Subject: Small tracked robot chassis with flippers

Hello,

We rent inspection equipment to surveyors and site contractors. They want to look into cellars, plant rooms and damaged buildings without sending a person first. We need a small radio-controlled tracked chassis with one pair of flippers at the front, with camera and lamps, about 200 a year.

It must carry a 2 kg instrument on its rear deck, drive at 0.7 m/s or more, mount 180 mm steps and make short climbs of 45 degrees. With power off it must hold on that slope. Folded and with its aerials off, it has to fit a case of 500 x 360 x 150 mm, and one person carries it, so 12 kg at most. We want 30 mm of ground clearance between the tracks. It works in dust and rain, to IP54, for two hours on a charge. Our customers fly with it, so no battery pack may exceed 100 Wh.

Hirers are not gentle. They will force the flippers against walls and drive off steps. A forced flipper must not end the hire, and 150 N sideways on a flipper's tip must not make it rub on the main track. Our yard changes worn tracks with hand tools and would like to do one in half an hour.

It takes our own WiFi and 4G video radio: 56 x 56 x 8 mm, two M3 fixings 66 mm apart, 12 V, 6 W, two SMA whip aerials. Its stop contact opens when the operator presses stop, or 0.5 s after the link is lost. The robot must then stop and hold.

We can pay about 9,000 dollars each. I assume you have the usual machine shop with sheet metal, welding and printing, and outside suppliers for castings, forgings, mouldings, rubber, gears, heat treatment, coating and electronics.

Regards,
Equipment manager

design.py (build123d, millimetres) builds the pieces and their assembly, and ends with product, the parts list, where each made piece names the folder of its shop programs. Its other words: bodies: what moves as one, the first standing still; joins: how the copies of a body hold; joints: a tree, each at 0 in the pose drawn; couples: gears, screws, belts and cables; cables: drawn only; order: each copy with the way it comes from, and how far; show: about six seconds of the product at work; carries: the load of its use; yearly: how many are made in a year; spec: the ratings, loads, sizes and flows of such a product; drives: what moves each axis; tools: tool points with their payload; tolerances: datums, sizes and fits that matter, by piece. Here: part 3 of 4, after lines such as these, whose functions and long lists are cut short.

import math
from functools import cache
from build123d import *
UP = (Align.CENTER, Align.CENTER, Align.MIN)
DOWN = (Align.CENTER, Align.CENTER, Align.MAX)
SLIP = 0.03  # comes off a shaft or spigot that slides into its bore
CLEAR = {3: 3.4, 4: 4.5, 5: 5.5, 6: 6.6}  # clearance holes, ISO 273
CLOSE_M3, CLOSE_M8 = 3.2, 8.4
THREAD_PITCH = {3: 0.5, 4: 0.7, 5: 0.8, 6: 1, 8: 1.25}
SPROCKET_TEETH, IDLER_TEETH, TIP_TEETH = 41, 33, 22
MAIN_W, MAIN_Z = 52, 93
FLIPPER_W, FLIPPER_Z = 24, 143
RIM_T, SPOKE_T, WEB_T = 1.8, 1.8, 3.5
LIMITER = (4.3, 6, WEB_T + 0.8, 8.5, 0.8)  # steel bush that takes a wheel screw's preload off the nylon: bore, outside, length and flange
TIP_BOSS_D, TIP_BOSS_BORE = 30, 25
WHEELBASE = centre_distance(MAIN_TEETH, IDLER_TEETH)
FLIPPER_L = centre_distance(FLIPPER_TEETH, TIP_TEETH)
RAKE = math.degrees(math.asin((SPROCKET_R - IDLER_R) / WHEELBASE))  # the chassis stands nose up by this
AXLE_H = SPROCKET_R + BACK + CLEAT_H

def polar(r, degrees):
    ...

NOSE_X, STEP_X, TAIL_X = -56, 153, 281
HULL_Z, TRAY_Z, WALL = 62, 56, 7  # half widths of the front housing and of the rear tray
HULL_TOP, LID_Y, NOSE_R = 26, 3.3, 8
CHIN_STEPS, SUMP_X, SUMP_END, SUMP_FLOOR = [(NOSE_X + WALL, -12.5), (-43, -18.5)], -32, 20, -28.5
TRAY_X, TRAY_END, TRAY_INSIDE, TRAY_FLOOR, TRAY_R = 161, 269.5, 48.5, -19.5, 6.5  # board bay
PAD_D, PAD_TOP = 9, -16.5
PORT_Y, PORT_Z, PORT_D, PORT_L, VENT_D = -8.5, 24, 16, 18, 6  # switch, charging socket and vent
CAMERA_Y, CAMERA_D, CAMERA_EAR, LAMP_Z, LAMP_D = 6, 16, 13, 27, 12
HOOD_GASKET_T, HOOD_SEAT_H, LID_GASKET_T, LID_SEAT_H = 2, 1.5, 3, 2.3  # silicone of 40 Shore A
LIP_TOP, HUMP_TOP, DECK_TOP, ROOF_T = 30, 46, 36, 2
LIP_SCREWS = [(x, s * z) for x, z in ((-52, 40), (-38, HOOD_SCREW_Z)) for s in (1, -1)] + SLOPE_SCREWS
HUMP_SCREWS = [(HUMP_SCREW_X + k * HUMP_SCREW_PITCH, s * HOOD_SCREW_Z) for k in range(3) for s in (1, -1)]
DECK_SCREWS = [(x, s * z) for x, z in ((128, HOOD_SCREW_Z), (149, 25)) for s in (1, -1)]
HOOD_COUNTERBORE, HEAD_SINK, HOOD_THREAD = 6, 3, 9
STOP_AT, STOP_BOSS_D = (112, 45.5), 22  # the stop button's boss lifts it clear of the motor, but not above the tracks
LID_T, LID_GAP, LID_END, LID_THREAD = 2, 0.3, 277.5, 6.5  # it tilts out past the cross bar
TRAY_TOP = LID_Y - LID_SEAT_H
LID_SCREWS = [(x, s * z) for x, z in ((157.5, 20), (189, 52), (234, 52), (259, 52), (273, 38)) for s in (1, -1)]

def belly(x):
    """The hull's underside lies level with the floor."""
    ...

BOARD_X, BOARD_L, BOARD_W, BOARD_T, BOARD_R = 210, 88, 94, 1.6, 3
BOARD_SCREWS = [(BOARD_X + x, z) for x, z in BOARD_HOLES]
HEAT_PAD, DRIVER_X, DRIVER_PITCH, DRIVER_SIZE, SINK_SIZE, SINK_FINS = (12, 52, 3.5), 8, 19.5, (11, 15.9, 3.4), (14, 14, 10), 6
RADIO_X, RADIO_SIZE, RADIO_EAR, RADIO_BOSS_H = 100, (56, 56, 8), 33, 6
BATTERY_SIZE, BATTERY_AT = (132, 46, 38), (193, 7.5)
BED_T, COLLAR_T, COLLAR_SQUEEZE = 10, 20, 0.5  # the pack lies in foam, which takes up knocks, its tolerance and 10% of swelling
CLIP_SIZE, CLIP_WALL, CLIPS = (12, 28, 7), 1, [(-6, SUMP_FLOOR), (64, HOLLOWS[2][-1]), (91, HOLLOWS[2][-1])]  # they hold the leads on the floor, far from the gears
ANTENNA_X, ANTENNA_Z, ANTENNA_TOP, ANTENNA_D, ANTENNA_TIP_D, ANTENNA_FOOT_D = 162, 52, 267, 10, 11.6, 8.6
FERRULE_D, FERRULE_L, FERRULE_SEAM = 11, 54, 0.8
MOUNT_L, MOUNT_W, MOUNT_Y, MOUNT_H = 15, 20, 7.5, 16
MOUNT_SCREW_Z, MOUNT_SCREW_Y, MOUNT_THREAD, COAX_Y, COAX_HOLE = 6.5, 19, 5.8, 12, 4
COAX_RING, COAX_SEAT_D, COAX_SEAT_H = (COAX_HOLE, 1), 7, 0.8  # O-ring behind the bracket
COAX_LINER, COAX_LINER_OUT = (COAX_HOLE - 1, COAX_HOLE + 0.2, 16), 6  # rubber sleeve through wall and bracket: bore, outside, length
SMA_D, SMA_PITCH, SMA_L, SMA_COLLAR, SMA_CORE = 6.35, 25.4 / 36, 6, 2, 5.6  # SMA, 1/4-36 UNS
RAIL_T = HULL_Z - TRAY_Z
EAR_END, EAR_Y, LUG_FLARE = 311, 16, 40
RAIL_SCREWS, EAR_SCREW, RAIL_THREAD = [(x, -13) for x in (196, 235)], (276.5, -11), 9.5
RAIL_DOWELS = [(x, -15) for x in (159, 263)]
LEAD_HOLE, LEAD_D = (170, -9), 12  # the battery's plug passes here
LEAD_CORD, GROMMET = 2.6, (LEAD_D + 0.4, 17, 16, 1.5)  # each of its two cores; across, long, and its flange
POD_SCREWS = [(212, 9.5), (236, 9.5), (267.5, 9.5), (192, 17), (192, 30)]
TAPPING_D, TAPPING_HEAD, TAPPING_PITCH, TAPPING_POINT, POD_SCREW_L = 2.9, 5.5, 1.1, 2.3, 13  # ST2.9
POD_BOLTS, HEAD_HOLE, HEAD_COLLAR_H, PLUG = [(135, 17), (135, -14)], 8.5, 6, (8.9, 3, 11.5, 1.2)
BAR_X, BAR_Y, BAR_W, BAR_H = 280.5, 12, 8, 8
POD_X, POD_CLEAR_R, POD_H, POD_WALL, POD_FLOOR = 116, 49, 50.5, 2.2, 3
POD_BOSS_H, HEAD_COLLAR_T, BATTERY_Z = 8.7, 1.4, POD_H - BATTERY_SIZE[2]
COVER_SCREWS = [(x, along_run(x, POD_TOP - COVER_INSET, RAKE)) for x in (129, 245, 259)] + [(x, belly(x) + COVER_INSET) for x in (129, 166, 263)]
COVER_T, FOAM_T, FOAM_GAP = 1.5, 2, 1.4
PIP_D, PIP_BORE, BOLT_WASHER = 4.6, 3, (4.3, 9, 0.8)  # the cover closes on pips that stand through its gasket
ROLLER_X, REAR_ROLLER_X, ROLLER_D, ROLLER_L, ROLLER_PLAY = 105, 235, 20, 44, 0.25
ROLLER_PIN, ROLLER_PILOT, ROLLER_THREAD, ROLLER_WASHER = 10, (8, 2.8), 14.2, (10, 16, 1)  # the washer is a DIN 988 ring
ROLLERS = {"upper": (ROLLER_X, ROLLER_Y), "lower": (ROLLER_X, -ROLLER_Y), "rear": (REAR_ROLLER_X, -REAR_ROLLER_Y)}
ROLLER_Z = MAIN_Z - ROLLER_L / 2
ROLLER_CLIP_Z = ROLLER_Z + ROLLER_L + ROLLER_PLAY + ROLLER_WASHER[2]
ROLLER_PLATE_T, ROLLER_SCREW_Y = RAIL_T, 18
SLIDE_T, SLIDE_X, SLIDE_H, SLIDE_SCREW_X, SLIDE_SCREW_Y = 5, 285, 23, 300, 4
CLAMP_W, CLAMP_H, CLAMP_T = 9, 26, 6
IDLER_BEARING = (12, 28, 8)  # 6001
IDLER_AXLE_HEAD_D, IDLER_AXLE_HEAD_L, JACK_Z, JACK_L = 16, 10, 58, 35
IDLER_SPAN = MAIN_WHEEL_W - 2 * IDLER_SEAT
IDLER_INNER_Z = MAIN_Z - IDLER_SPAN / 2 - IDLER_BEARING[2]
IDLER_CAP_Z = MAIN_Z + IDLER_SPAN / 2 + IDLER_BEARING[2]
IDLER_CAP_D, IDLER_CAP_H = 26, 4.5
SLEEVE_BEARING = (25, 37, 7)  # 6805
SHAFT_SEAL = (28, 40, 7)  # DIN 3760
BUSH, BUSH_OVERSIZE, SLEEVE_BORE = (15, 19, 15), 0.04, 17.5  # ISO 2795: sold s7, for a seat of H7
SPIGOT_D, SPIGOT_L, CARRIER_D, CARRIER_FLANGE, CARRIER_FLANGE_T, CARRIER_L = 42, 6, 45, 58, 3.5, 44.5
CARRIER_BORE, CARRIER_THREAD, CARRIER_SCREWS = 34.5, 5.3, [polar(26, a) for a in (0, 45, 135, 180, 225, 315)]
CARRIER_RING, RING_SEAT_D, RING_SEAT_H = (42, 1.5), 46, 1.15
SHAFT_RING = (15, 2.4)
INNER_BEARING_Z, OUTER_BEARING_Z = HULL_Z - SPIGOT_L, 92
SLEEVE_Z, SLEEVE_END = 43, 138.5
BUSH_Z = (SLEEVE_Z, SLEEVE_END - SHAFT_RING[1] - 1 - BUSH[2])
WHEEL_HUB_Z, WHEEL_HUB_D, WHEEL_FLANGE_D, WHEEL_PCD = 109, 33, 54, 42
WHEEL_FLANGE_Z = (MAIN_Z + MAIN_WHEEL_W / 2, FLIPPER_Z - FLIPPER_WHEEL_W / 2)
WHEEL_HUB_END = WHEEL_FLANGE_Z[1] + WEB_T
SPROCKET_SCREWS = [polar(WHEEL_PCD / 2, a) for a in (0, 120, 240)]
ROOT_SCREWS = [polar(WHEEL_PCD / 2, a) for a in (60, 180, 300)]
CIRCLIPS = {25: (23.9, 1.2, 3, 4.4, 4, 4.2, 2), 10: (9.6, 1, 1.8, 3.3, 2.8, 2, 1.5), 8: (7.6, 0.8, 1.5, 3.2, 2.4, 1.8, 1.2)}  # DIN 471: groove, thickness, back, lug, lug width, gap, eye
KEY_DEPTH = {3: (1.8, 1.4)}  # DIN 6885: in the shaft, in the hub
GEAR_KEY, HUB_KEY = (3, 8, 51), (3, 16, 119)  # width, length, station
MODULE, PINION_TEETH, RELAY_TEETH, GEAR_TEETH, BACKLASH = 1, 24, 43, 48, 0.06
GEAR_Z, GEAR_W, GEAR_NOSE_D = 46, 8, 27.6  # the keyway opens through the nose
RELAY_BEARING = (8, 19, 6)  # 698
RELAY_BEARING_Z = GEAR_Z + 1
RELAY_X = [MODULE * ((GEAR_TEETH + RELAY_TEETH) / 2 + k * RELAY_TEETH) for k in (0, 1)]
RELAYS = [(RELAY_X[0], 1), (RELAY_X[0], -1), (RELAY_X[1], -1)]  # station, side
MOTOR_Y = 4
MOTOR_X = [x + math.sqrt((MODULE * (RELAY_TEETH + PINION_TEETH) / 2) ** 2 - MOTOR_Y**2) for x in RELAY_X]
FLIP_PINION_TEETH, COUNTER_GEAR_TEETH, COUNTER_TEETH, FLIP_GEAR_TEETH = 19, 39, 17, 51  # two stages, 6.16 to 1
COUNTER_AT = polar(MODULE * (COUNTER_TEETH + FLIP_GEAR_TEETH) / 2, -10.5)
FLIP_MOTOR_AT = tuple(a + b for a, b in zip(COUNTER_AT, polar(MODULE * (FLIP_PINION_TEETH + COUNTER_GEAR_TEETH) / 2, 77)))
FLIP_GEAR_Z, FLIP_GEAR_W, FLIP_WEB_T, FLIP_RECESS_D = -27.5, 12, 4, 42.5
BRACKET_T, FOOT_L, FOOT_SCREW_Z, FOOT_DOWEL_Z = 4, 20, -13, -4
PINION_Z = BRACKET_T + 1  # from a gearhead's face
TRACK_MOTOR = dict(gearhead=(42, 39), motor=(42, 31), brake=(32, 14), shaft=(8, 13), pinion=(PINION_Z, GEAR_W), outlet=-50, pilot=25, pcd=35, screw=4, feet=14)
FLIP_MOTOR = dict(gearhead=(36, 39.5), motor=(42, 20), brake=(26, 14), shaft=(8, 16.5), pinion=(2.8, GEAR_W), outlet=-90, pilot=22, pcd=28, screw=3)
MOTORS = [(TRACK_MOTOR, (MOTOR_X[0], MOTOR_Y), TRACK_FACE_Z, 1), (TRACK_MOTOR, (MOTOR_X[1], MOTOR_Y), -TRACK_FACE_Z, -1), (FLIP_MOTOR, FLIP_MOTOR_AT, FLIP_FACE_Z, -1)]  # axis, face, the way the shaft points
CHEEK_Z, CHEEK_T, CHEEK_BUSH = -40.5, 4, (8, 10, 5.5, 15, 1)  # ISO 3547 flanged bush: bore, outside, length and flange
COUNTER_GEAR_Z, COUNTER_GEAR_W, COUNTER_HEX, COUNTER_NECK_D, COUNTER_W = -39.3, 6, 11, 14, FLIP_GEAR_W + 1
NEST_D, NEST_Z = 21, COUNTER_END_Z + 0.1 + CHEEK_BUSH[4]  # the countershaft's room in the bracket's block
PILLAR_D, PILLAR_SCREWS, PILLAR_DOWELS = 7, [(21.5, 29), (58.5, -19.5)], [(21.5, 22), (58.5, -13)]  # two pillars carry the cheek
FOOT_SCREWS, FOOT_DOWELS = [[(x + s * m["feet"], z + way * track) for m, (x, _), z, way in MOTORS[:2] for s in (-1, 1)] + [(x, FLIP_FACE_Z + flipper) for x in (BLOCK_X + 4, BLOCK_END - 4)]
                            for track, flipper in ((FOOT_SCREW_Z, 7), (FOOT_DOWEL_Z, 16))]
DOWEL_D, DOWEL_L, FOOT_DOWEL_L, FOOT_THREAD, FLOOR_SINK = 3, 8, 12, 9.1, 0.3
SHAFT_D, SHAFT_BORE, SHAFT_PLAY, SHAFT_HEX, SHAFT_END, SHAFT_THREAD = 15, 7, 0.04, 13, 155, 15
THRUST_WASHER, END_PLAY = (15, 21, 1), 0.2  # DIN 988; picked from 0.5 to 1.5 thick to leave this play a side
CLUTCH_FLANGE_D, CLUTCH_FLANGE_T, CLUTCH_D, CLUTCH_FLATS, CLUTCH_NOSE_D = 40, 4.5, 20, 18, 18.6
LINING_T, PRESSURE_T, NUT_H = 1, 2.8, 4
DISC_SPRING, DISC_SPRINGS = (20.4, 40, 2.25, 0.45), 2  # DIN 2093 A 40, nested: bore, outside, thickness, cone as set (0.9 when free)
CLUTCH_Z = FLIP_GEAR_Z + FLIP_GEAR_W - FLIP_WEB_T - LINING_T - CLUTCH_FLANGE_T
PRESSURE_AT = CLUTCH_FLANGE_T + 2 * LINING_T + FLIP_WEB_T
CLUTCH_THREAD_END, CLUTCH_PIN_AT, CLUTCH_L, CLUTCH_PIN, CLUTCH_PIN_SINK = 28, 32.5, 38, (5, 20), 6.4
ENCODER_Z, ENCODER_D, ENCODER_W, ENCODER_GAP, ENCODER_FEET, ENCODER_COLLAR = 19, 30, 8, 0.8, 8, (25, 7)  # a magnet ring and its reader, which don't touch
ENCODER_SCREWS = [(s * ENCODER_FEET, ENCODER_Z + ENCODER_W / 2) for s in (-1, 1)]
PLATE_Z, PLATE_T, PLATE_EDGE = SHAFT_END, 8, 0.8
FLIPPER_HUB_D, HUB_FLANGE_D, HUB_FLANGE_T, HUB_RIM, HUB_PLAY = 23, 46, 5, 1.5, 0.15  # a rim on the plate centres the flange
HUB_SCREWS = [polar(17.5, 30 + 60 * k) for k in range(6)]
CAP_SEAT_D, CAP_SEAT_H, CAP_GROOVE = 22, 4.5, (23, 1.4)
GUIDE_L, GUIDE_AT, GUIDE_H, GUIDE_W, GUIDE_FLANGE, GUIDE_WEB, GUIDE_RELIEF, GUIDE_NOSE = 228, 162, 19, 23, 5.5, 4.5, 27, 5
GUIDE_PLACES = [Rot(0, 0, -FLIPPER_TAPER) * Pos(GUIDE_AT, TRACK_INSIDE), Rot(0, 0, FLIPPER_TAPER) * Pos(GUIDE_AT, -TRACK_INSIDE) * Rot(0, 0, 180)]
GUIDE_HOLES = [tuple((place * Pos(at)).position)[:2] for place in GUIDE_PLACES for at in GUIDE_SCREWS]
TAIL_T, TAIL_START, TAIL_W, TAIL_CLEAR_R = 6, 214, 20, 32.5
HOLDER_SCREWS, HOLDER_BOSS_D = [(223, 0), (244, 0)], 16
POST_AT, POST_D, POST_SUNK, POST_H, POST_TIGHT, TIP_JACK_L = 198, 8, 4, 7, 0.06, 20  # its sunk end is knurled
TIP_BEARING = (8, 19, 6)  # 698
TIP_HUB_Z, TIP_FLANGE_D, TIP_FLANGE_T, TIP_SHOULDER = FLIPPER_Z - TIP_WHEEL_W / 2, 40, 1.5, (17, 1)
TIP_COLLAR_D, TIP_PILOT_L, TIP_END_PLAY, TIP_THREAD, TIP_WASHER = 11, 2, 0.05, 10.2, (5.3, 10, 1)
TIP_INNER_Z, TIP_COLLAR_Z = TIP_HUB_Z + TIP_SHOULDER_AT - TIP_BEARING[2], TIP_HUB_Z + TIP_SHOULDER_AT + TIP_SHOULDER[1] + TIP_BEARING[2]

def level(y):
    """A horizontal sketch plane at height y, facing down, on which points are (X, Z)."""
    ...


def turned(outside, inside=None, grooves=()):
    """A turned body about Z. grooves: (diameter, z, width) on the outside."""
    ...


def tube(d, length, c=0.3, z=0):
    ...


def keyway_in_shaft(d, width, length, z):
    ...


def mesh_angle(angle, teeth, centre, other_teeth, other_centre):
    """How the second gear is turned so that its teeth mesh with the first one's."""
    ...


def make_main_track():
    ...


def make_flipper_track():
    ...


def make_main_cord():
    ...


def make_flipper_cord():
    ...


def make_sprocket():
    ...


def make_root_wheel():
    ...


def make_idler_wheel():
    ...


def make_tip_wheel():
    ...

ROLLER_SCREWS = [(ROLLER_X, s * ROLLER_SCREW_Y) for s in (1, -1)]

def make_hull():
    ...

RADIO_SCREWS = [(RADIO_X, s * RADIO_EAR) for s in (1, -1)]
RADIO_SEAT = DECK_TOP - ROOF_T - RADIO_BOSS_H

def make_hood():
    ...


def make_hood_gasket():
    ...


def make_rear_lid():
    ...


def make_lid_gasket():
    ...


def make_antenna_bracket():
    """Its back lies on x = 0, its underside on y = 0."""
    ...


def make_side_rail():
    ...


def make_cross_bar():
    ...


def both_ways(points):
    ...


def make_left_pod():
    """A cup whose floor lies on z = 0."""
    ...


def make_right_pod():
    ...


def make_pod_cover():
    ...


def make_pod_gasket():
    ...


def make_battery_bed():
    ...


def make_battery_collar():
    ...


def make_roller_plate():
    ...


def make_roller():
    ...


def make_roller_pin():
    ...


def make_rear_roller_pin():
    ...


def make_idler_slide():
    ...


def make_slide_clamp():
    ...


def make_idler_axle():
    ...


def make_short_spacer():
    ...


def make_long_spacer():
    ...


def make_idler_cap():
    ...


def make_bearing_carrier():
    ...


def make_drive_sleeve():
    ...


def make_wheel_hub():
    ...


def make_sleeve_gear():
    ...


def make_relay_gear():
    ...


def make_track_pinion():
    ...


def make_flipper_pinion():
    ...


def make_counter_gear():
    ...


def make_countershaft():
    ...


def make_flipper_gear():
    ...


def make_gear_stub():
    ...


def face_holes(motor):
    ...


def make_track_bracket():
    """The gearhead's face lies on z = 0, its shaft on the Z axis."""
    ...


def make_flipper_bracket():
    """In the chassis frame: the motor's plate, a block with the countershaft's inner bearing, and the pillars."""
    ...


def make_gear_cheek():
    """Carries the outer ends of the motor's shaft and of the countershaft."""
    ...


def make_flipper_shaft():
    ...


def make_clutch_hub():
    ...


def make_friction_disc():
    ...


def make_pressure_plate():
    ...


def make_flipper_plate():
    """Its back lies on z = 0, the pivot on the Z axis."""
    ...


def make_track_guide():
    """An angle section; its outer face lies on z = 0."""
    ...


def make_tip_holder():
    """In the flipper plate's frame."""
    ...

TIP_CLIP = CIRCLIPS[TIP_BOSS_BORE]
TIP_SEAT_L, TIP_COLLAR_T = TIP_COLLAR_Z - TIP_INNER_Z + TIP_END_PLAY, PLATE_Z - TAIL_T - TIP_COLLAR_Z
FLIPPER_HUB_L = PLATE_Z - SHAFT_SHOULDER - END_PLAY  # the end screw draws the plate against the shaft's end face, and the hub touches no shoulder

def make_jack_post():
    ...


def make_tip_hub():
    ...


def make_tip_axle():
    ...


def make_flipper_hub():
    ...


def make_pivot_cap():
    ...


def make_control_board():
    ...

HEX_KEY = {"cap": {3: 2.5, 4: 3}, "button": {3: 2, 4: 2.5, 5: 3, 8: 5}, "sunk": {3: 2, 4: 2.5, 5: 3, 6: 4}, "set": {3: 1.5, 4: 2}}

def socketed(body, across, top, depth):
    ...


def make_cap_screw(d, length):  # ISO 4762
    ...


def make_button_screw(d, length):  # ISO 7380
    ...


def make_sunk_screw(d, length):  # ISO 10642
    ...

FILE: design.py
def make_set_screw(d, length):  # ISO 4026
    return socketed(turned([(d, -length, 0.12 * d), (d, 0)]), HEX_KEY["set"][d], 0, min(d, length / 2))


PAN_HEAD = [(TAPPING_D, 0), (TAPPING_HEAD, 0), (TAPPING_HEAD, 1.4), (3.6, 2.4)]  # ISO 7049
FLAT_HEAD = [(TAPPING_D, (TAPPING_D - TAPPING_HEAD) / 2), (TAPPING_HEAD, 0)]  # ISO 7050


def make_tapping_screw(length, head):
    body = turned([(0.6, -length), (TAPPING_D, TAPPING_POINT - length), *head])
    with BuildPart() as screw:
        add(body)
        with Locations((0, 0, head[-1][1])):
            Box(3, 0.7, 1.3, align=DOWN, mode=Mode.SUBTRACT)
            Box(0.7, 3, 1.3, align=DOWN, mode=Mode.SUBTRACT)
    return screw.part


def make_nut(d, across, height):
    with BuildPart() as nut:
        with BuildSketch():
            RegularPolygon(across / 2, 6, major_radius=False)
            Circle(d / 2, mode=Mode.SUBTRACT)
        extrude(amount=height)
    return nut.part


def make_ring(bore, outside, height):
    return turned([(outside, 0), (outside, height)], [(bore, 0), (bore, height)])


def race_d(bearing):
    return bearing[0] + 0.32 * (bearing[1] - bearing[0])


def make_inner_ring(bearing):
    return turned([(race_d(bearing), 0), (race_d(bearing), bearing[2])], tube(bearing[0], bearing[2]))


def make_outer_ring(bearing):
    """With the balls and their seals."""
    bore, d, width = bearing
    race, land = race_d(bearing) + 0.1, d - 0.25 * (d - bore)
    return turned(tube(d, width), [(land, 0), (land, 0.3), (race, 0.3), (race, width - 0.3), (land, width - 0.3), (land, width)])


def make_bush():
    return turned(tube(BUSH[1] + BUSH_OVERSIZE, BUSH[2], 0.4), tube(BUSH[0], BUSH[2], 0.4))


def make_flanged_bush(bore, d, length, flange, thick):
    """The flange stands on z = 0."""
    return turned([(d, thick - length, 0.3), (d, 0), (flange, 0), (flange, thick)], tube(bore + SHAFT_PLAY, length, 0.2, thick - length))


def make_grommet():
    """Slit, so that it goes round the lead; its flange lies on z = 0."""
    d, length, flange, t = GROMMET
    return turned([(d, -length, 0.6), (d, 0), (flange, 0), (flange, t, 0.4)], tube(2 * LEAD_CORD, length + t, 0.4, -length))


def make_plug():
    d, length, flange, t = PLUG
    return turned([(d, -length, 0.6), (d, 0), (flange, 0), (flange, t, 0.4)])


def make_o_ring(bore, cord):
    with BuildPart() as ring:
        Torus((bore + cord) / 2, cord / 2)
    return ring.part


def make_shaft_seal():
    d, outside, width = SHAFT_SEAL
    return turned(tube(outside, width, 0.4), [(outside - 3, 0), (outside - 3, 5), (d + 4, 5), (d + 4.5, 0.5), (d + 3, 0.5), (d, 2), (d + 2.5, 5), (d, 6.3), (d + 3, width)])


def make_circlip(d):
    groove, thick, back, lug, wide, gap, eye = CIRCLIPS[d]
    inner, across = groove / 2, (gap + wide) / 2
    with BuildPart() as clip:
        with BuildSketch():
            with Locations((0.2 * back, 0)):
                Circle(inner + 0.8 * back)
            with Locations((-0.6 * inner, across), (-0.6 * inner, -across)):
                Rectangle(inner + lug, wide, align=(Align.MAX, Align.CENTER))
            Circle(inner + lug, mode=Mode.INTERSECT)
            Circle(inner, mode=Mode.SUBTRACT)
            Rectangle(inner + 2 * lug, gap, align=(Align.MAX, Align.CENTER), mode=Mode.SUBTRACT)
            with Locations(*both_ways([(-math.sqrt((inner + lug - eye) ** 2 - across**2), across)])):
                Circle(eye / 2, mode=Mode.SUBTRACT)
        extrude(amount=thick)
    return clip.part


def make_key(d, width, length):
    """DIN 6885 A, as it lies in a shaft of d."""
    return keyway_in_shaft(d, width, length, 0)


def make_dowel(length=DOWEL_L):
    return turned(tube(DOWEL_D, length))


def make_spring_pin():
    d, length = CLUTCH_PIN
    body = turned(tube(d, length, 0.4, -length / 2), [(d - 2, -length / 2), (d - 2, length / 2)])
    with BuildPart() as pin:
        add(body)
        Box(d, 0.6, length, align=(Align.MIN, Align.CENTER, Align.CENTER), mode=Mode.SUBTRACT)
    return pin.part


def make_disc_spring():
    bore, d, thick, cone = DISC_SPRING
    with BuildPart() as disc:
        with BuildSketch(Plane.XZ):
            Polygon((d / 2, 0), (d / 2, thick), (bore / 2, thick + cone), (bore / 2, cone), align=None)
        revolve(axis=Axis.Z)
    return disc.part


def motor_length(motor):
    return sum(motor[part][1] for part in ("gearhead", "motor", "brake"))


def outlet(motor):
    """Where the lead leaves the hood on the motor's back."""
    return *polar(motor["motor"][0] / 2 + 2.5, motor["outlet"]), motor["brake"][1] - motor_length(motor)


def make_gearmotor(motor):
    """The face lies on z = 0."""
    (d, head), (can, _), (brake, _), length, back = motor["gearhead"], motor["motor"], motor["brake"], motor_length(motor), outlet(motor)[2]
    body = turned([(brake, -length, 1), (brake, back), *tube(can, -back - head, 0.5, back), (d - 2, -head), (d - 2, 0.5 - head), *tube(d, head - 0.5, 0.4, 0.5 - head), (motor["pilot"] - SLIP, 0), (motor["pilot"] - SLIP, 2, 0.3)])
    with BuildPart() as case:
        add(body)
        with Locations(Location((0, 0, back), motor["outlet"])):
            Box(can / 2 + 5.5, 8, 8, align=(Align.MIN, Align.CENTER, Align.MAX))
        with Locations(*face_holes(motor)):
            Cylinder(motor["screw"] / 2, 8, align=DOWN, mode=Mode.SUBTRACT)
        Cylinder(motor["shaft"][0] / 2 + 0.05, 16, mode=Mode.SUBTRACT)
    return case.part


def make_gearmotor_shaft(motor):
    """With the square-ended key that it is sold with, DIN 6885 B."""
    (d, length), (z, width) = motor["shaft"], motor["pinion"]
    body = turned([(d, -8), (d, length, 0.3)])
    with BuildPart() as shaft:
        add(body)
        with Locations((d / 2 - KEY_DEPTH[3][0], 0, z - 0.4)):
            Box(3, 3, width, align=(Align.MIN, Align.CENTER, Align.MIN))
    return shaft.part


def make_encoder_case():
    with BuildPart() as case:
        with Locations((0, SUMP_FLOOR)):
            Box(2 * ENCODER_FEET + 8, -SUMP_FLOOR - ENCODER_D / 2 - ENCODER_GAP, ENCODER_W, align=(Align.CENTER, Align.MIN, Align.MIN))
        with BuildSketch(level(SUMP_FLOOR)):
            with Locations(*[(x, z - ENCODER_Z) for x, z in ENCODER_SCREWS]):
                Circle(3 / 2)
        extrude(amount=-9, mode=Mode.SUBTRACT)
    return case.part


def make_encoder_rotor():
    d, length = ENCODER_COLLAR
    body = turned([*tube(ENCODER_D, ENCODER_W), (d, ENCODER_W), (d, ENCODER_W + length)], tube(SHAFT_D, ENCODER_W + length))
    with BuildPart() as rotor:
        add(body)
        with Locations(Location((0, 0, ENCODER_W + length / 2), (-90, 0, 0))):
            Cylinder(3 / 2, d, align=UP, mode=Mode.SUBTRACT)
    return rotor.part


def make_panel_unit(d, length, across, height, face_d):
    """A lamp, switch, socket or vent that screws into a wall at z = 0: barrel, hexagon and front."""
    with BuildPart() as unit:
        Cylinder(d / 2, length, align=DOWN)
        with BuildSketch():
            RegularPolygon(across / 2, 6, major_radius=False)
        extrude(amount=height - 1)
        Cylinder(across / 2 - 0.5, height, align=UP)
        with Locations((0, 0, height)):
            Cylinder(face_d / 2, 0.8, align=DOWN, mode=Mode.SUBTRACT)
    return unit.part


LAMP, SWITCH, SOCKET, VENT = (LAMP_D, 12, 14, 3, 9), (PORT_D, 23, 18, 3, 12), (PORT_D, 16, 18, 6, 13), (VENT_D, 7, 10, 4, 5)
CAMERA_L, CAMERA_FLANGE, CAMERA_FRONT = 26, (34, 20, 2.5), (18, 4, 12)


def make_camera():
    """Its flange has a seal behind it, and lies on z = 0."""
    d, height, lens = CAMERA_FRONT
    with BuildPart() as camera:
        Cylinder(CAMERA_D / 2 - 0.1, CAMERA_L, align=DOWN)
        with BuildSketch():
            SlotOverall(*CAMERA_FLANGE[:2])
            with GridLocations(2 * CAMERA_EAR, 0, 2, 1):
                Circle(CLOSE_M3 / 2, mode=Mode.SUBTRACT)
        extrude(amount=CAMERA_FLANGE[2])
        Cylinder(d / 2, height, align=UP)
        with Locations((0, 0, height)):
            Cylinder(lens / 2, 0.8, align=DOWN, mode=Mode.SUBTRACT)
    return camera.part

def make_cable_clip():
    length, width, height = CLIP_SIZE
    with BuildPart() as clip:
        Box(*CLIP_SIZE, align=UP)
        with Locations((0, 0, height / 2)):
            Box(length, width - 3 * CLIP_WALL, height - 2 * CLIP_WALL, mode=Mode.SUBTRACT)
    return clip.part


def make_radio():
    """Its back lies on z = 0."""
    with BuildPart() as radio:
        Box(*RADIO_SIZE, align=UP)
        fillet(radio.edges().filter_by(Axis.Z), 3)
        with BuildSketch(Plane.XY.offset(RADIO_BOSS_H)):
            SlotCenterToCenter(2 * RADIO_EAR, PAD_D, rotation=90)
            with Locations((0, RADIO_EAR), (0, -RADIO_EAR)):
                Circle(CLEAR[3] / 2, mode=Mode.SUBTRACT)
        extrude(amount=2)
    return radio.part


def make_block(size, r):
    with BuildPart() as block:
        Box(*size, align=UP)
        fillet(block.edges().filter_by(Axis.Y if r > size[2] / 10 else Axis.Z), r)
    return block.part


def make_heat_sink():
    length, width, height = SINK_SIZE
    with BuildPart() as sink:
        Box(length, width, 2, align=UP)
        with GridLocations(0, (width - 1) / (SINK_FINS - 1), 1, SINK_FINS):
            Box(length, 1, height, align=UP)
    return sink.part


def make_antenna_socket():
    with BuildPart() as socket:
        Cylinder(SMA_D / 2, SMA_L, align=DOWN)
        Cylinder(SMA_D / 2, SMA_COLLAR + SMA_L, align=UP)
        with BuildSketch():
            RegularPolygon(4, 6, major_radius=False)
        extrude(amount=SMA_COLLAR)
    return socket.part


def make_antenna():
    length = ANTENNA_TOP - MOUNT_Y - MOUNT_H - SMA_COLLAR
    seam = [(FERRULE_D, FERRULE_L), *tube(ANTENNA_FOOT_D, FERRULE_SEAM, 0, FERRULE_L), (ANTENNA_D, FERRULE_L + FERRULE_SEAM)]
    return turned([(ANTENNA_D, 0, 0.5), (ANTENNA_D, 9), (ANTENNA_FOOT_D, 11), (ANTENNA_FOOT_D, 22), *seam, (ANTENNA_D, length - 9), *tube(ANTENNA_TIP_D, 9, 0.7, length - 9)],
                  [(SMA_D, 0), (SMA_D, SMA_L + 0.6), (0, SMA_L + 0.6), (0, length)])


# ================================================================ places
CHASSIS = Pos(0, 0, AXLE_H) * Location(Plane(origin=(0, 0, 0), x_dir=(0, -1, 0), z_dir=(-1, 0, 0))) * Rot(0, 0, -RAKE)
OVER = Rot(180, 0, 0)
SIDES = [CHASSIS, CHASSIS * OVER]  # left, right
ON_TOP, FROM_BELOW, REARWARD, FORWARD = Rot(-90, 0, 0), Rot(90, 0, 0), Rot(0, 90, 0), Rot(0, -90, 0)  # where a piece's +Z points


def both(*places):
    """The same places on the left side and, turned over, on the right."""
    return [side * place for side in SIDES for place in places]


def walls(z, points):
    """Places at ±z that face outward and keep their height on both sides."""
    return [CHASSIS * Pos(*at, s * z) * (Location() if s > 0 else OVER) for s in (1, -1) for at in points]


def facing(z, thickness):
    """Places for a flat piece whose inner face lies at ±z."""
    return [CHASSIS * Pos(0, 0, z), CHASSIS * Pos(0, 0, -z - thickness)]


def upright(y, points):
    return [CHASSIS * Pos(x, y, z) * ON_TOP for x, z in points]


def under_floor(points, depth=FLOOR_SINK):
    return [CHASSIS * Pos(x, belly(x) + depth, z) * FROM_BELOW for x, z in points]


RELAY_ANGLES = [mesh_angle(0, GEAR_TEETH, (0, 0), RELAY_TEETH, (RELAY_X[0], 0))] * 2
RELAY_ANGLES.append(mesh_angle(RELAY_ANGLES[0], RELAY_TEETH, (RELAY_X[0], 0), RELAY_TEETH, (RELAY_X[1], 0)))
PINION_ANGLES = [mesh_angle(RELAY_ANGLES[k + 1], RELAY_TEETH, (RELAY_X[k], 0), PINION_TEETH, (MOTOR_X[k], MOTOR_Y)) for k in (0, 1)]
COUNTER_ANGLE = mesh_angle(0, FLIP_GEAR_TEETH, (0, 0), COUNTER_TEETH, COUNTER_AT)
PINION_ANGLES.append(mesh_angle(COUNTER_ANGLE, COUNTER_GEAR_TEETH, COUNTER_AT, FLIP_PINION_TEETH, FLIP_MOTOR_AT))
RELAY_AXES = [SIDES[s < 0] * Pos(x, 0) for x, s in RELAYS]
MOTOR_PLACES = [Pos(*axis, z) * Rot(0, 90 - 90 * way, 0) for _, axis, z, way in MOTORS]
MOTOR_FACES = [CHASSIS * place for place in MOTOR_PLACES]
MOTOR_SHAFTS = [CHASSIS * Pos(*axis, z) * Rot(0, 0, a) * Rot(90 - 90 * way, 0, 0) for (_, axis, z, way), a in zip(MOTORS, PINION_ANGLES)]
COUNTER = CHASSIS * Pos(COUNTER_AT) * Rot(0, 0, COUNTER_ANGLE)
CLUTCH = CHASSIS * Pos(0, 0, CLUTCH_Z)
IDLER_AT, TIP_AT = Pos(WHEELBASE, 0), Pos(FLIPPER_L, 0)
IDLER_BEARINGS = both(*[IDLER_AT * Pos(0, 0, z) for z in (IDLER_INNER_Z, MAIN_Z + IDLER_SPAN / 2)])
TIP_BEARINGS = both(*[TIP_AT * Pos(0, 0, z) for z in (TIP_INNER_Z, TIP_COLLAR_Z - TIP_BEARING[2])])
SLEEVE_BEARINGS = both(Pos(0, 0, INNER_BEARING_Z), Pos(0, 0, OUTER_BEARING_Z))
ROLLER_AXES = list(ROLLERS.values())
WHEEL_SEATS = [both(*[Pos(*at, WHEEL_FLANGE_Z[0] - WEB_T) * OVER for at in SPROCKET_SCREWS]), both(*[Pos(*at, WHEEL_HUB_END) for at in ROOT_SCREWS])]
MOUNTS = [CHASSIS * Pos(STEP_X, MOUNT_Y, s * ANTENNA_Z) for s in (1, -1)]
SOCKET_AT = Pos(ANTENNA_X - STEP_X, MOUNT_H, 0) * ON_TOP
DRIVERS = upright(PAD_TOP + BOARD_T, [(BOARD_X + DRIVER_X, k * DRIVER_PITCH) for k in (1, 0, -1)])
COVER_Z = HULL_Z + POD_H + FOAM_GAP
SPRING_AT = PRESSURE_AT + PRESSURE_T


def put(piece, places):
    return [place * piece for place in places]


if __name__ == "__main__":
    assembly = Compound(children=[
        CHASSIS * make_hull(),  # Hull-1
        CHASSIS * make_hood(),  # Hood-1
        CHASSIS * Pos(0, HULL_TOP - (HOOD_GASKET_T - HOOD_SEAT_H) / 2) * ON_TOP * make_hood_gasket(),  # Hood gasket-1
        *put(make_button_screw(3, 10), upright(LIP_TOP, LIP_SCREWS)),  # Lip screw
        *put(make_cap_screw(3, 25), upright(HUMP_TOP - HEAD_SINK, HUMP_SCREWS)),  # Hump screw
        *put(make_cap_screw(3, 12), upright(DECK_TOP - HEAD_SINK, DECK_SCREWS)),  # Deck screw
        CHASSIS * Pos(0, LID_Y) * ON_TOP * make_rear_lid(),  # Rear lid-1
        CHASSIS * Pos(0, TRAY_TOP - (LID_GASKET_T - LID_SEAT_H) / 2) * ON_TOP * make_lid_gasket(),  # Lid gasket-1
        *put(make_button_screw(3, 10), upright(LID_Y + LID_T, LID_SCREWS)),  # Lid screw
        *put(make_antenna_bracket(), MOUNTS),  # Antenna bracket
        *put(make_o_ring(*COAX_RING), [m * Pos(COAX_SEAT_H / 2, COAX_Y - MOUNT_Y) * REARWARD for m in MOUNTS]),  # Antenna O-ring
        *put(make_button_screw(3, 20), [m * Pos(MOUNT_L, MOUNT_SCREW_Y - MOUNT_Y, s * MOUNT_SCREW_Z) * REARWARD for m in MOUNTS for s in (1, -1)]),  # Antenna bracket screw
        *put(make_antenna_socket(), [m * SOCKET_AT for m in MOUNTS]),  # Antenna socket
        *put(make_antenna(), [m * SOCKET_AT * Pos(0, 0, SMA_COLLAR) for m in MOUNTS]),  # Antenna
        # rails and pods
        *put(make_side_rail(), facing(TRAY_Z, RAIL_T)),  # Side rail
        *put(make_button_screw(4, 12), walls(HULL_Z, RAIL_SCREWS + [EAR_SCREW])),  # Rail screw
        *put(make_dowel(), walls(TRAY_Z - DOWEL_L / 2, RAIL_DOWELS)),  # Rail dowel
        CHASSIS * Pos(BAR_X, BAR_Y) * make_cross_bar(),  # Cross bar-1
        *put(make_button_screw(4, 14), walls(HULL_Z, [(BAR_X, BAR_Y)])),  # Bar screw
        CHASSIS * Pos(0, 0, HULL_Z) * make_left_pod(),  # Left pod-1
        CHASSIS * Pos(0, 0, -HULL_Z) * make_right_pod(),  # Right pod-1
        *put(make_tapping_screw(POD_SCREW_L, FLAT_HEAD), [p * OVER for p in walls(TRAY_Z, POD_SCREWS)]),  # Pod screw
        *put(make_ring(*BOLT_WASHER), walls(HULL_Z + POD_FLOOR, POD_BOLTS)),  # Sealing washer
        *put(make_button_screw(4, 10), walls(HULL_Z + POD_FLOOR + BOLT_WASHER[2], POD_BOLTS)),  # Pod bolt
        *put(make_grommet(), walls(HULL_Z + POD_FLOOR, [LEAD_HOLE])),  # Grommet
        *put(make_plug(), walls(HULL_Z + HEAD_COLLAR_H, RAIL_SCREWS)),  # Plug
        *put(make_battery_bed(), facing(HULL_Z + POD_FLOOR, BED_T)),  # Battery bed
        *put(make_battery_collar(), facing(HULL_Z + POD_FLOOR + BED_T, COLLAR_T)),  # Battery collar
        *put(make_block(BATTERY_SIZE, 6), walls(HULL_Z + BATTERY_Z, [BATTERY_AT])),  # Battery
        *put(make_pod_gasket(), facing(COVER_Z - (FOAM_T + FOAM_GAP) / 2, FOAM_T)),  # Pod gasket
        *put(make_pod_cover(), facing(COVER_Z, COVER_T)),  # Pod cover
        *put(make_tapping_screw(9.5, PAN_HEAD), walls(COVER_Z + COVER_T, COVER_SCREWS)),  # Cover screw
        *put(make_roller_plate(), both(Pos(ROLLER_X, 0, HULL_Z))),  # Roller plate
        *put(make_button_screw(4, 12), walls(HULL_Z + ROLLER_PLATE_T, ROLLER_SCREWS)),  # Roller plate screw
        *put(make_roller_pin(), walls(0, ROLLER_AXES[:2])),  # Roller pin
        *put(make_rear_roller_pin(), walls(0, ROLLER_AXES[2:])),  # Rear roller pin
        *put(make_sunk_screw(5, 16), [p * OVER for p in walls(HULL_Z, ROLLER_AXES[:2]) + walls(TRAY_Z, ROLLER_AXES[2:])]),  # Roller screw
        *put(make_roller(), walls(ROLLER_Z, ROLLER_AXES)),  # Roller
        *put(make_ring(*ROLLER_WASHER), walls(ROLLER_CLIP_Z - ROLLER_WASHER[2], ROLLER_AXES)),  # Roller washer
        *put(make_circlip(ROLLER_PIN), walls(ROLLER_CLIP_Z, ROLLER_AXES)),  # Roller circlip
        # drive sleeves
        *put(make_bearing_carrier(), both(Pos(0, 0, HULL_Z))),  # Bearing carrier
        *put(make_o_ring(*CARRIER_RING), both(Pos(0, 0, HULL_Z - RING_SEAT_H / 2))),  # Carrier O-ring
        *put(make_button_screw(3, 8), walls(HULL_Z + CARRIER_FLANGE_T, CARRIER_SCREWS)),  # Carrier screw
        *put(make_inner_ring(SLEEVE_BEARING), SLEEVE_BEARINGS),  # Sleeve bearing inner
        *put(make_outer_ring(SLEEVE_BEARING), SLEEVE_BEARINGS),  # Sleeve bearing outer
        *put(make_shaft_seal(), both(Pos(0, 0, HULL_Z + CARRIER_L - SHAFT_SEAL[2]))),  # Shaft seal
        *put(make_drive_sleeve(), both(Pos(0, 0, SLEEVE_Z))),  # Drive sleeve
        *put(make_bush(), both(*[Pos(0, 0, z) for z in BUSH_Z])),  # Bush
        *put(make_o_ring(*SHAFT_RING), both(Pos(0, 0, SLEEVE_END - SHAFT_RING[1] / 2 - 0.7))),  # Shaft O-ring
        *put(make_key(SLEEVE_BEARING[0], *GEAR_KEY[:2]), both(Pos(0, 0, GEAR_KEY[2]))),  # Gear key
        *put(make_key(SLEEVE_BEARING[0], *HUB_KEY[:2]), both(Pos(0, 0, HUB_KEY[2]))),  # Hub key
        *put(make_circlip(25), both(Pos(0, 0, GEAR_Z - CIRCLIPS[25][1]), Pos(0, 0, WHEEL_HUB_END))),  # Sleeve circlip
        *put(make_sleeve_gear(), both(Pos(0, 0, GEAR_Z))),  # Sleeve gear
        *put(make_wheel_hub(), both(Pos(0, 0, WHEEL_HUB_Z))),  # Wheel hub
        *put(make_sprocket(), both(Pos(0, 0, MAIN_Z))),  # Sprocket
        *put(make_root_wheel(), both(Pos(0, 0, FLIPPER_Z))),  # Root wheel
        *put(make_flanged_bush(*LIMITER), WHEEL_SEATS[0] + WHEEL_SEATS[1]),  # Wheel bush
        *put(make_button_screw(4, 12), [p * Pos(0, 0, LIMITER[4]) for p in WHEEL_SEATS[0]]),  # Sprocket screw
        *put(make_button_screw(4, 12), [p * Pos(0, 0, LIMITER[4]) for p in WHEEL_SEATS[1]]),  # Root wheel screw
        *put(make_main_track(), both(Pos(0, 0, MAIN_Z))),  # Main track
        *put(make_main_cord(), both(Pos(0, 0, MAIN_Z))),  # Main cord
        # idlers
        *put(make_idler_slide(), both(Pos(0, 0, HULL_Z))),  # Idler slide
        *put(make_slide_clamp(), both(Pos(SLIDE_SCREW_X, 0, TRAY_Z - CLAMP_T))),  # Slide clamp
        *put(make_cap_screw(4, 16), both(*[Pos(SLIDE_SCREW_X, s * SLIDE_SCREW_Y, TRAY_Z - CLAMP_T) * OVER for s in (1, -1)])),  # Clamp screw
        *put(make_idler_axle(), both(IDLER_AT * Pos(0, 0, HULL_Z))),  # Idler axle
        *put(make_cap_screw(4, JACK_L), both(Pos(EAR_END + JACK_L, 0, JACK_Z) * REARWARD)),  # Idler jack screw
        *put(make_short_spacer(), both(IDLER_AT * Pos(0, 0, HULL_Z + SLIDE_T))),  # Short spacer
        *put(make_long_spacer(), both(IDLER_AT * Pos(0, 0, MAIN_Z - IDLER_SPAN / 2))),  # Long spacer
        *put(make_inner_ring(IDLER_BEARING), IDLER_BEARINGS),  # Idler bearing inner
        *put(make_outer_ring(IDLER_BEARING), IDLER_BEARINGS),  # Idler bearing outer
        *put(make_idler_wheel(), [CHASSIS * IDLER_AT * Pos(0, 0, s * MAIN_Z) * Rot(0, 0, 180 + 180 / IDLER_TEETH) for s in (1, -1)]),  # Idler wheel
        *put(make_idler_cap(), both(IDLER_AT * Pos(0, 0, IDLER_CAP_Z))),  # Idler cap
        *put(make_sunk_screw(6, 16), both(IDLER_AT * Pos(0, 0, IDLER_CAP_Z + IDLER_CAP_H))),  # Idler cap screw
        # gearing
        *put(make_gear_stub(), [p * Pos(0, 0, HULL_Z - WALL) for p in RELAY_AXES]),  # Gear stub
        *put(make_ring(4.3, 12, 1), [p * Pos(0, 0, HULL_Z) for p in RELAY_AXES]),  # Stub washer
        *put(make_button_screw(4, 8), [p * Pos(0, 0, HULL_Z + 1) for p in RELAY_AXES]),  # Stub screw
        *put(make_inner_ring(RELAY_BEARING), [p * Pos(0, 0, RELAY_BEARING_Z) for p in RELAY_AXES]),  # Relay bearing inner
        *put(make_outer_ring(RELAY_BEARING), [p * Pos(0, 0, RELAY_BEARING_Z) for p in RELAY_AXES]),  # Relay bearing outer
        *put(make_circlip(8), [p * Pos(0, 0, RELAY_BEARING_Z - CIRCLIPS[8][1]) for p in RELAY_AXES]),  # Stub circlip
        *put(make_relay_gear(), [p * Pos(0, 0, GEAR_Z) * Rot(0, 0, s * a) for p, a, (_, s) in zip(RELAY_AXES, RELAY_ANGLES, RELAYS)]),  # Relay gear
        *put(make_gearmotor(TRACK_MOTOR), MOTOR_FACES[:2]),  # Track motor
        *put(make_gearmotor_shaft(TRACK_MOTOR), MOTOR_SHAFTS[:2]),  # Track motor shaft
        *put(make_track_pinion(), [p * Pos(0, 0, PINION_Z) for p in MOTOR_SHAFTS[:2]]),  # Track pinion
        *put(make_track_bracket(), MOTOR_FACES[:2]),  # Track bracket
        *put(make_sunk_screw(4, 10), [p * Pos(*at, BRACKET_T) for p in MOTOR_FACES[:2] for at in face_holes(TRACK_MOTOR)]),  # Track motor screw
        *put(make_sunk_screw(4, 10), under_floor(FOOT_SCREWS[:4])),  # Track bracket screw
        MOTOR_FACES[2] * make_gearmotor(FLIP_MOTOR),  # Flipper motor-1
        MOTOR_SHAFTS[2] * make_gearmotor_shaft(FLIP_MOTOR),  # Flipper motor shaft-1
        MOTOR_SHAFTS[2] * Pos(0, 0, FLIP_MOTOR["pinion"][0]) * make_flipper_pinion(),  # Flipper pinion-1
        CHASSIS * make_flipper_bracket(),  # Flipper bracket-1
        COUNTER * make_countershaft(),  # Countershaft-1
        COUNTER * Pos(0, 0, COUNTER_GEAR_Z) * make_counter_gear(),  # Counter gear-1
        CHASSIS * make_gear_cheek(),  # Gear cheek-1
        *put(make_flanged_bush(*CHEEK_BUSH), [CHASSIS * p for p in (Pos(*COUNTER_AT, NEST_Z) * OVER, Pos(*COUNTER_AT, CHEEK_Z), Pos(*FLIP_MOTOR_AT, CHEEK_Z))]),  # Gear bush
        *put(make_dowel(), [CHASSIS * Pos(*at, CHEEK_Z - CHEEK_T) for at in PILLAR_DOWELS]),  # Cheek dowel
        *put(make_sunk_screw(3, 10), [CHASSIS * Pos(*at, CHEEK_Z - CHEEK_T) * OVER for at in PILLAR_SCREWS]),  # Cheek screw
        *put(make_sunk_screw(3, 10), [MOTOR_FACES[2] * Pos(*at, BRACKET_T) for at in face_holes(FLIP_MOTOR)]),  # Flipper motor screw
        *put(make_sunk_screw(4, 14), under_floor(FOOT_SCREWS[4:])),  # Flipper bracket screw
        *put(make_dowel(FOOT_DOWEL_L), under_floor(FOOT_DOWELS, FOOT_DOWEL_L)),  # Bracket dowel
        # flipper shaft, slip clutch and encoder
        CHASSIS * make_flipper_shaft(),  # Flipper shaft-1
        CLUTCH * make_clutch_hub(),  # Clutch hub-1
        *put(make_friction_disc(), [CLUTCH * Pos(0, 0, z) for z in (CLUTCH_FLANGE_T, PRESSURE_AT - LINING_T)]),  # Friction disc
        CHASSIS * Pos(0, 0, FLIP_GEAR_Z) * make_flipper_gear(),  # Flipper gear-1
        CLUTCH * Pos(0, 0, PRESSURE_AT) * make_pressure_plate(),  # Pressure plate-1
        *put(make_disc_spring(), [CLUTCH * Pos(0, 0, SPRING_AT + k * DISC_SPRING[2]) for k in range(DISC_SPRINGS)]),  # Disc spring
        *put(make_nut(CLUTCH_D, 24, NUT_H), [CLUTCH * Pos(0, 0, SPRING_AT + DISC_SPRINGS * DISC_SPRING[2] + DISC_SPRING[3] + k * NUT_H) for k in (0, 1)]),  # Clutch nut
        CLUTCH * Pos(0, 0, CLUTCH_PIN_AT) * ON_TOP * make_spring_pin(),  # Clutch pin-1
        CHASSIS * Pos(0, 0, ENCODER_Z) * make_encoder_case(),  # Encoder-1
        CHASSIS * Pos(0, 0, ENCODER_Z) * make_encoder_rotor(),  # Encoder rotor-1
        CHASSIS * Pos(0, (SHAFT_D - SHAFT_PLAY) / 2 + 5, ENCODER_Z + ENCODER_W + ENCODER_COLLAR[1] / 2) * ON_TOP * make_set_screw(3, 5),  # Encoder set screw-1
        *put(make_sunk_screw(3, 10), under_floor(ENCODER_SCREWS)),  # Encoder screw
        # flippers
        *put(make_ring(*THRUST_WASHER), both(Pos(0, 0, SLEEVE_END))),  # Thrust washer
        *put(make_flipper_hub(), both(Pos(0, 0, PLATE_Z - FLIPPER_HUB_L))),  # Flipper hub
        *put(make_flipper_plate(), both(Pos(0, 0, PLATE_Z))),  # Flipper plate
        *put(make_sunk_screw(4, 10), both(*[Pos(*at, PLATE_Z - HUB_FLANGE_T) * OVER for at in HUB_SCREWS])),  # Plate screw
        *put(make_track_guide(), both(*[p * Pos(0, 0, PLATE_Z) for p in GUIDE_PLACES])),  # Track guide
        *put(make_button_screw(3, 10), both(*[Pos(*at, PLATE_Z - GUIDE_WEB) * OVER for at in GUIDE_HOLES])),  # Guide screw
        *put(make_tip_holder(), both(Pos(0, 0, PLATE_Z))),  # Tip holder
        *put(make_ring(*BOLT_WASHER), both(*[Pos(*at, PLATE_Z - TAIL_T) * OVER for at in HOLDER_SCREWS])),  # Holder washer
        *put(make_cap_screw(4, 12), both(*[Pos(*at, PLATE_Z - TAIL_T - BOLT_WASHER[2]) * OVER for at in HOLDER_SCREWS])),  # Holder screw
        *put(make_jack_post(), both(Pos(POST_AT, 0, PLATE_Z))),  # Jack post
        *put(make_set_screw(3, TIP_JACK_L), both(Pos(TAIL_START - TIP_JACK_L, 0, PLATE_Z - TAIL_T / 2) * FORWARD)),  # Tip jack screw
        *put(make_tip_axle(), both(TIP_AT * Pos(0, 0, TIP_COLLAR_Z))),  # Tip axle
        *put(make_ring(*TIP_WASHER), both(TIP_AT * Pos(0, 0, TIP_COLLAR_Z - TIP_SEAT_L) * OVER)),  # Tip washer
        *put(make_button_screw(5, 25), both(TIP_AT * Pos(0, 0, TIP_COLLAR_Z - TIP_SEAT_L - TIP_WASHER[2]) * OVER)),  # Tip axle screw
        *put(make_inner_ring(TIP_BEARING), TIP_BEARINGS),  # Tip bearing inner
        *put(make_outer_ring(TIP_BEARING), TIP_BEARINGS),  # Tip bearing outer
        *put(make_tip_hub(), both(TIP_AT * Pos(0, 0, TIP_HUB_Z))),  # Tip hub
        *put(make_tip_wheel(), both(TIP_AT * Pos(0, 0, FLIPPER_Z))),  # Tip wheel
        *put(make_circlip(TIP_BOSS_BORE), both(TIP_AT * Pos(0, 0, TIP_HUB_Z - TIP_CLIP[1]))),  # Tip circlip
        *put(make_flipper_track(), both(Pos(0, 0, FLIPPER_Z))),  # Flipper track
        *put(make_flipper_cord(), both(Pos(0, 0, FLIPPER_Z))),  # Flipper cord
        *put(make_button_screw(8, 16), both(Pos(0, 0, PLATE_Z + PLATE_T - CAP_SEAT_H))),  # Shaft end screw
        *put(make_pivot_cap(), [CHASSIS * turn * Pos(0, 0, PLATE_Z + PLATE_T) for turn in (Location(), Rot(0, 180, 0))]),  # Pivot cap
        # electrics
        CHASSIS * Pos(BOARD_X, PAD_TOP) * ON_TOP * make_control_board(),  # Control board-1
        *put(make_button_screw(3, 5), upright(PAD_TOP + BOARD_T, BOARD_SCREWS)),  # Board screw
        *put(make_block(DRIVER_SIZE, 0.3), DRIVERS),  # Motor driver
        *put(make_heat_sink(), [p * Pos(0, 0, DRIVER_SIZE[2]) for p in DRIVERS]),  # Heat sink
        CHASSIS * Pos(BOARD_X + DRIVER_X, (TRAY_FLOOR + PAD_TOP - HEAT_PAD[2]) / 2) * ON_TOP * make_block(HEAT_PAD, 0.3),  # Heat pad-1
        *put(make_cable_clip(), [CHASSIS * Pos(at) * ON_TOP for at in CLIPS]),  # Cable clip
        *put(make_ring(*COAX_LINER), [m * Pos(COAX_LINER_OUT, COAX_Y - MOUNT_Y) * FORWARD for m in MOUNTS]),  # Antenna sleeve
        CHASSIS * Pos(RADIO_X, DECK_TOP - ROOF_T) * FROM_BELOW * make_radio(),  # Radio-1
        *put(make_button_screw(3, 6), [p * OVER for p in upright(RADIO_SEAT - 2, RADIO_SCREWS)]),  # Radio screw
        CHASSIS * Pos(NOSE_X, CAMERA_Y) * FORWARD * make_camera(),  # Camera-1
        *put(make_button_screw(3, 6), [CHASSIS * Pos(NOSE_X - CAMERA_FLANGE[2], CAMERA_Y, s * CAMERA_EAR) * FORWARD for s in (1, -1)]),  # Camera screw
        *put(make_panel_unit(*LAMP), [CHASSIS * Pos(NOSE_X, CAMERA_Y, s * LAMP_Z) * FORWARD for s in (1, -1)]),  # Lamp
        CHASSIS * Pos(TAIL_X, PORT_Y, PORT_Z) * REARWARD * make_panel_unit(*SWITCH),  # Main switch-1
        CHASSIS * Pos(TAIL_X, PORT_Y, -PORT_Z) * REARWARD * make_panel_unit(*SOCKET),  # Charging socket-1
        CHASSIS * Pos(STOP_AT[0], HUMP_TOP, STOP_AT[1]) * ON_TOP * make_panel_unit(*SWITCH),  # Stop button-1

        CHASSIS * Pos(TAIL_X, PORT_Y) * REARWARD * make_panel_unit(*VENT),  # Vent-1
    ])


# ================================================================ product
def at(x, y, z):
    """A point of the chassis frame in the product's frame."""
    return [round(v, 3) for v in (CHASSIS * Pos(x, y, z)).position]


def way(x, y, z):
    return [round(b - a, 5) for a, b in zip(CHASSIS.position, (CHASSIS * Pos(x, y, z)).position)]


def copies(name, count, first=1):
    return [f"{name}-{first + k}" for k in range(count)]


def of(side, name, count=1):
    """The copies on the left (0) or right (1), where each side has so many."""
    return copies(name, count, side * count + 1)


def one(side, name):
    return f"{name}-{side + 1}"


def thread(male, d, pitch, start, end):
    return {"male": male, "d": d, "pitch": pitch, "from": list(start), "to": list(end)}


def barrel(unit, pitch):
    return [thread(True, unit[0], pitch, (0, 0, 0), (0, 0, -min(unit[1], PORT_L)))]


def face_threads(motor):
    return [thread(False, motor["screw"], THREAD_PITCH[motor["screw"]], (*p, 0), (*p, -8)) for p in face_holes(motor)]


ORANGE, DARK, BLACK, BRIGHT = "#f26a10 paint", "#2b2c2e anodised", "#151516 plastic", "stainless steel"
AL, AL7, SHEET_AL, NYLON, ACETAL, RUBBER = "aluminium 6061-T6", "aluminium 7075-T6", "aluminium 5052-H32", "PA6", "acetal (POM)", "rubber NR"
GEAR_STEEL, SHAFT_STEEL, C45, STAINLESS = "case-hardening steel 16MnCr5", "alloy steel 42CrMo4", "steel C45", "stainless steel 303"
MADE = {
    "Hull": (AL, ORANGE), "Hood": (AL, ORANGE), "Hood gasket": ("silicone", "black rubber"), "Rear lid": (SHEET_AL, "#2b2c2e paint"), "Lid gasket": ("silicone", "black rubber"),
    "Antenna bracket": (AL, DARK), "Side rail": (AL7, ORANGE), "Cross bar": (AL, ORANGE), "Left pod": (NYLON, "#f26a10 plastic"), "Right pod": (NYLON, "#f26a10 plastic"), "Pod gasket": ("foam", "black rubber"), "Pod cover": (SHEET_AL, ORANGE),
    "Roller plate": (AL7, DARK), "Roller": (ACETAL, BLACK), "Bearing carrier": (AL, DARK), "Drive sleeve": (SHAFT_STEEL, "steel"), "Sleeve gear": (GEAR_STEEL, "steel"),
    "Wheel hub": (AL7, DARK), "Sprocket": (NYLON, BLACK), "Root wheel": (NYLON, BLACK), "Main track": (RUBBER, "black rubber"), "Idler slide": (SHAFT_STEEL, "blackened steel"),
    "Slide clamp": ("structural steel S355", "blackened steel"), "Idler axle": (AL7, "aluminium"), "Short spacer": (AL, "aluminium"), "Long spacer": (AL, "aluminium"), "Idler wheel": (NYLON, BLACK),
    "Idler cap": (AL, DARK), "Gear stub": (C45, "steel"), "Relay gear": (GEAR_STEEL, "steel"), "Track pinion": (GEAR_STEEL, "steel"), "Track bracket": (AL, "aluminium"),
    "Flipper pinion": (GEAR_STEEL, "steel"), "Flipper bracket": (AL, "aluminium"), "Flipper shaft": (SHAFT_STEEL, "steel"), "Clutch hub": (C45, "steel"),
    "Friction disc": ("phosphor bronze", "bronze"), "Flipper gear": (GEAR_STEEL, "steel"), "Pressure plate": (C45, "steel"), "Flipper hub": (AL7, DARK),
    "Flipper plate": (AL7, ORANGE), "Track guide": ("HDPE", "#2b2c2e plastic"), "Tip holder": (AL, DARK), "Jack post": (STAINLESS, BRIGHT), "Tip axle": (STAINLESS, BRIGHT),
    "Tip hub": (AL, ORANGE), "Tip wheel": (NYLON, BLACK), "Flipper track": (RUBBER, "black rubber"), "Pivot cap": (ACETAL, "#2b2c2e plastic"),
    "Control board": ("FR4", "green plastic"), "Roller pin": (AL7, "aluminium"), "Rear roller pin": (AL7, "aluminium"), "Battery bed": ("foam", "black rubber"), "Battery collar": ("foam", "black rubber"),
    "Countershaft": (GEAR_STEEL, "steel"), "Counter gear": (GEAR_STEEL, "steel"), "Gear cheek": (AL, "aluminium")}
SCREWS = {  # in metal they are set in medium threadlocker, which also seals threads, sunk heads and stubs that pass through the hull
    "Lip screw": "ISO7380 M3x10", "Hump screw": "ISO4762 M3x25", "Deck screw": "ISO4762 M3x12", "Lid screw": "ISO7380 M3x10", "Antenna bracket screw": "ISO7380 M3x20",
    "Rail screw": "ISO7380 M4x12", "Bar screw": "ISO7380 M4x14", "Pod bolt": "ISO7380 M4x10", "Cover screw": "TAPPING 2.9x9.5",
    "Roller plate screw": "ISO7380 M4x12", "Carrier screw": "ISO7380 M3x8", "Sprocket screw": "ISO7380 M4x12", "Root wheel screw": "ISO7380 M4x12", "Clamp screw": "ISO4762 M4x16",
    "Idler cap screw": "ISO10642 M6x16", "Stub screw": "ISO7380 M4x8", "Track motor screw": "ISO10642 M4x10", "Track bracket screw": "ISO10642 M4x10",
    "Flipper motor screw": "ISO10642 M3x10", "Flipper bracket screw": "ISO10642 M4x14", "Encoder set screw": "ISO4026 M3x5", "Encoder screw": "ISO10642 M3x10", "Plate screw": "ISO10642 M4x10",
    "Guide screw": "ISO7380 M3x10", "Holder screw": "ISO4762 M4x12", "Tip jack screw": "ISO4026 M3x20", "Tip axle screw": "ISO7380 M5x25", "Shaft end screw": "ISO7380 M8x16",
    "Board screw": "ISO7380 M3x5", "Radio screw": "ISO7380 M3x6", "Roller screw": "ISO10642 M5x16", "Cheek screw": "ISO10642 M3x10", "Camera screw": "ISO7380 M3x6"}
BEARINGS = {"Sleeve": ("ball bearing 6805-2RS C3 25x37x7", 22), "Idler": ("ball bearing 6001-2RS 12x28x8", 22), "Relay": ("ball bearing 698-2RS C3 8x19x6", 7), "Tip": ("ball bearing 698-2RS 8x19x6", 7)}
TRACK_GEARMOTOR = "flat brushless gear motor 42 mm, 24 V 60 W, 4000 rpm, planetary 14:1, Hall sensors, spring-applied brake 0.14 N m 24 V 3 W"
FLIP_GEARMOTOR = "flat brushless gear motor 42 mm, 24 V 30 W, 4000 rpm, planetary 100:1 of 36 mm for 3 N m and 9 N m at peak, Hall sensors, spring-applied brake 0.06 N m 24 V 3 W"
ENCODER = "bearingless magnetic absolute encoder 12 bit SSI, ring for a shaft of 15, air gap 0.8, 0.5 mm of float, 5 V"
BOUGHT = {
    "Rail dowel": {"bought": "ISO2338 3x8"}, "Cheek dowel": {"bought": "ISO2338 3x8"}, "Bracket dowel": {"bought": "ISO2338 3x12"}, "Holder washer": {"bought": "ISO7089 M4"},
    "Tip washer": {"bought": "ISO7089 M5"}, "Sealing washer": {"bought": "NYLON M4"}, "Antenna O-ring": {"bought": "ORING 4x1", "material": "rubber NBR"},
    "Pod screw": {"bought": "countersunk tapping screw ST2.9 x 13, ISO 7050", "material": "steel", "finish": "zinc steel",
                  "threads": [thread(True, TAPPING_D, -TAPPING_PITCH, (0, 0, FLAT_HEAD[0][1]), (0, 0, -POD_SCREW_L))]},
    "Roller washer": {"bought": "shim ring 10 x 16 x 1, steel, DIN 988", "material": "spring steel", "finish": "zinc steel"},
    "Roller circlip": {"bought": "circlip DIN 471 10x1", "material": "spring steel", "finish": "blackened steel"},
    **{name: {"bought": "aramid tension cord 0.8 mm, dipped to bond to rubber", "material": "aramid", "finish": "#c9b037 plastic"} for name in ("Main cord", "Flipper cord")},
    "Wheel bush": {"bought": "headed compression limiter for M4, 6 x 3.5", "material": "steel", "finish": "zinc steel"},
    "Gear bush": {"bought": "flanged PTFE-lined steel bush 8 x 10 x 5.5, ISO 3547", "material": "steel", "finish": "bronze"},
    "Idler jack screw": {"bought": "fully threaded socket head screw 4 x 35, 12.9", "material": "steel", "finish": "blackened steel", "threads": [thread(True, 4, 0.7, (0, 0, 0), (0, 0, -JACK_L))]},
    "Carrier O-ring": {"bought": "ORING 42x1.5", "material": "rubber NBR"}, "Shaft O-ring": {"bought": "ORING 15x2.4", "material": "rubber NBR"},
    "Shaft seal": {"bought": "rotary shaft seal 28 x 40 x 7, type AS, nbr", "material": "rubber NBR", "finish": "black rubber", "grams": 9},
    "Bush": {"bought": "sintered bronze bush 15 x 19 x 15, ISO 2795", "material": "sintered bronze", "finish": "bronze"},
    **{name: {"bought": f"parallel key DIN 6885 A {w}x{w}x{length}", "material": C45, "finish": "steel"} for name, (w, length, _) in (("Gear key", GEAR_KEY), ("Hub key", HUB_KEY))},
    "Stub washer": {"bought": "large or penny washer ISO7093 M4, 12 x 1, zinc steel", "material": "mild steel", "finish": "zinc steel"},
    **{name: {"bought": "circlip DIN 471 25x1.2", "material": "spring steel", "finish": "blackened steel"} for name in ("Sleeve circlip", "Tip circlip")},
    "Stub circlip": {"bought": "circlip DIN 471 8x0.8", "material": "spring steel", "finish": "blackened steel"},
    "Thrust washer": {"bought": "shim ring 15 x 21 x 1, steel, DIN 988", "material": "spring steel", "finish": "steel"},
    "Disc spring": {"bought": "disc spring DIN 2093 A 40, set to 4480 N", "material": "spring steel", "finish": "blackened steel"},
    "Clutch nut": {"bought": "thin lock nut M20x1", "material": "steel", "finish": "zinc steel", "threads": [thread(False, CLUTCH_D, 1, (0, 0, 0), (0, 0, NUT_H))]},
    "Clutch pin": {"bought": "spring pin ISO 8752 5x20", "material": "spring steel", "finish": "blackened steel"},
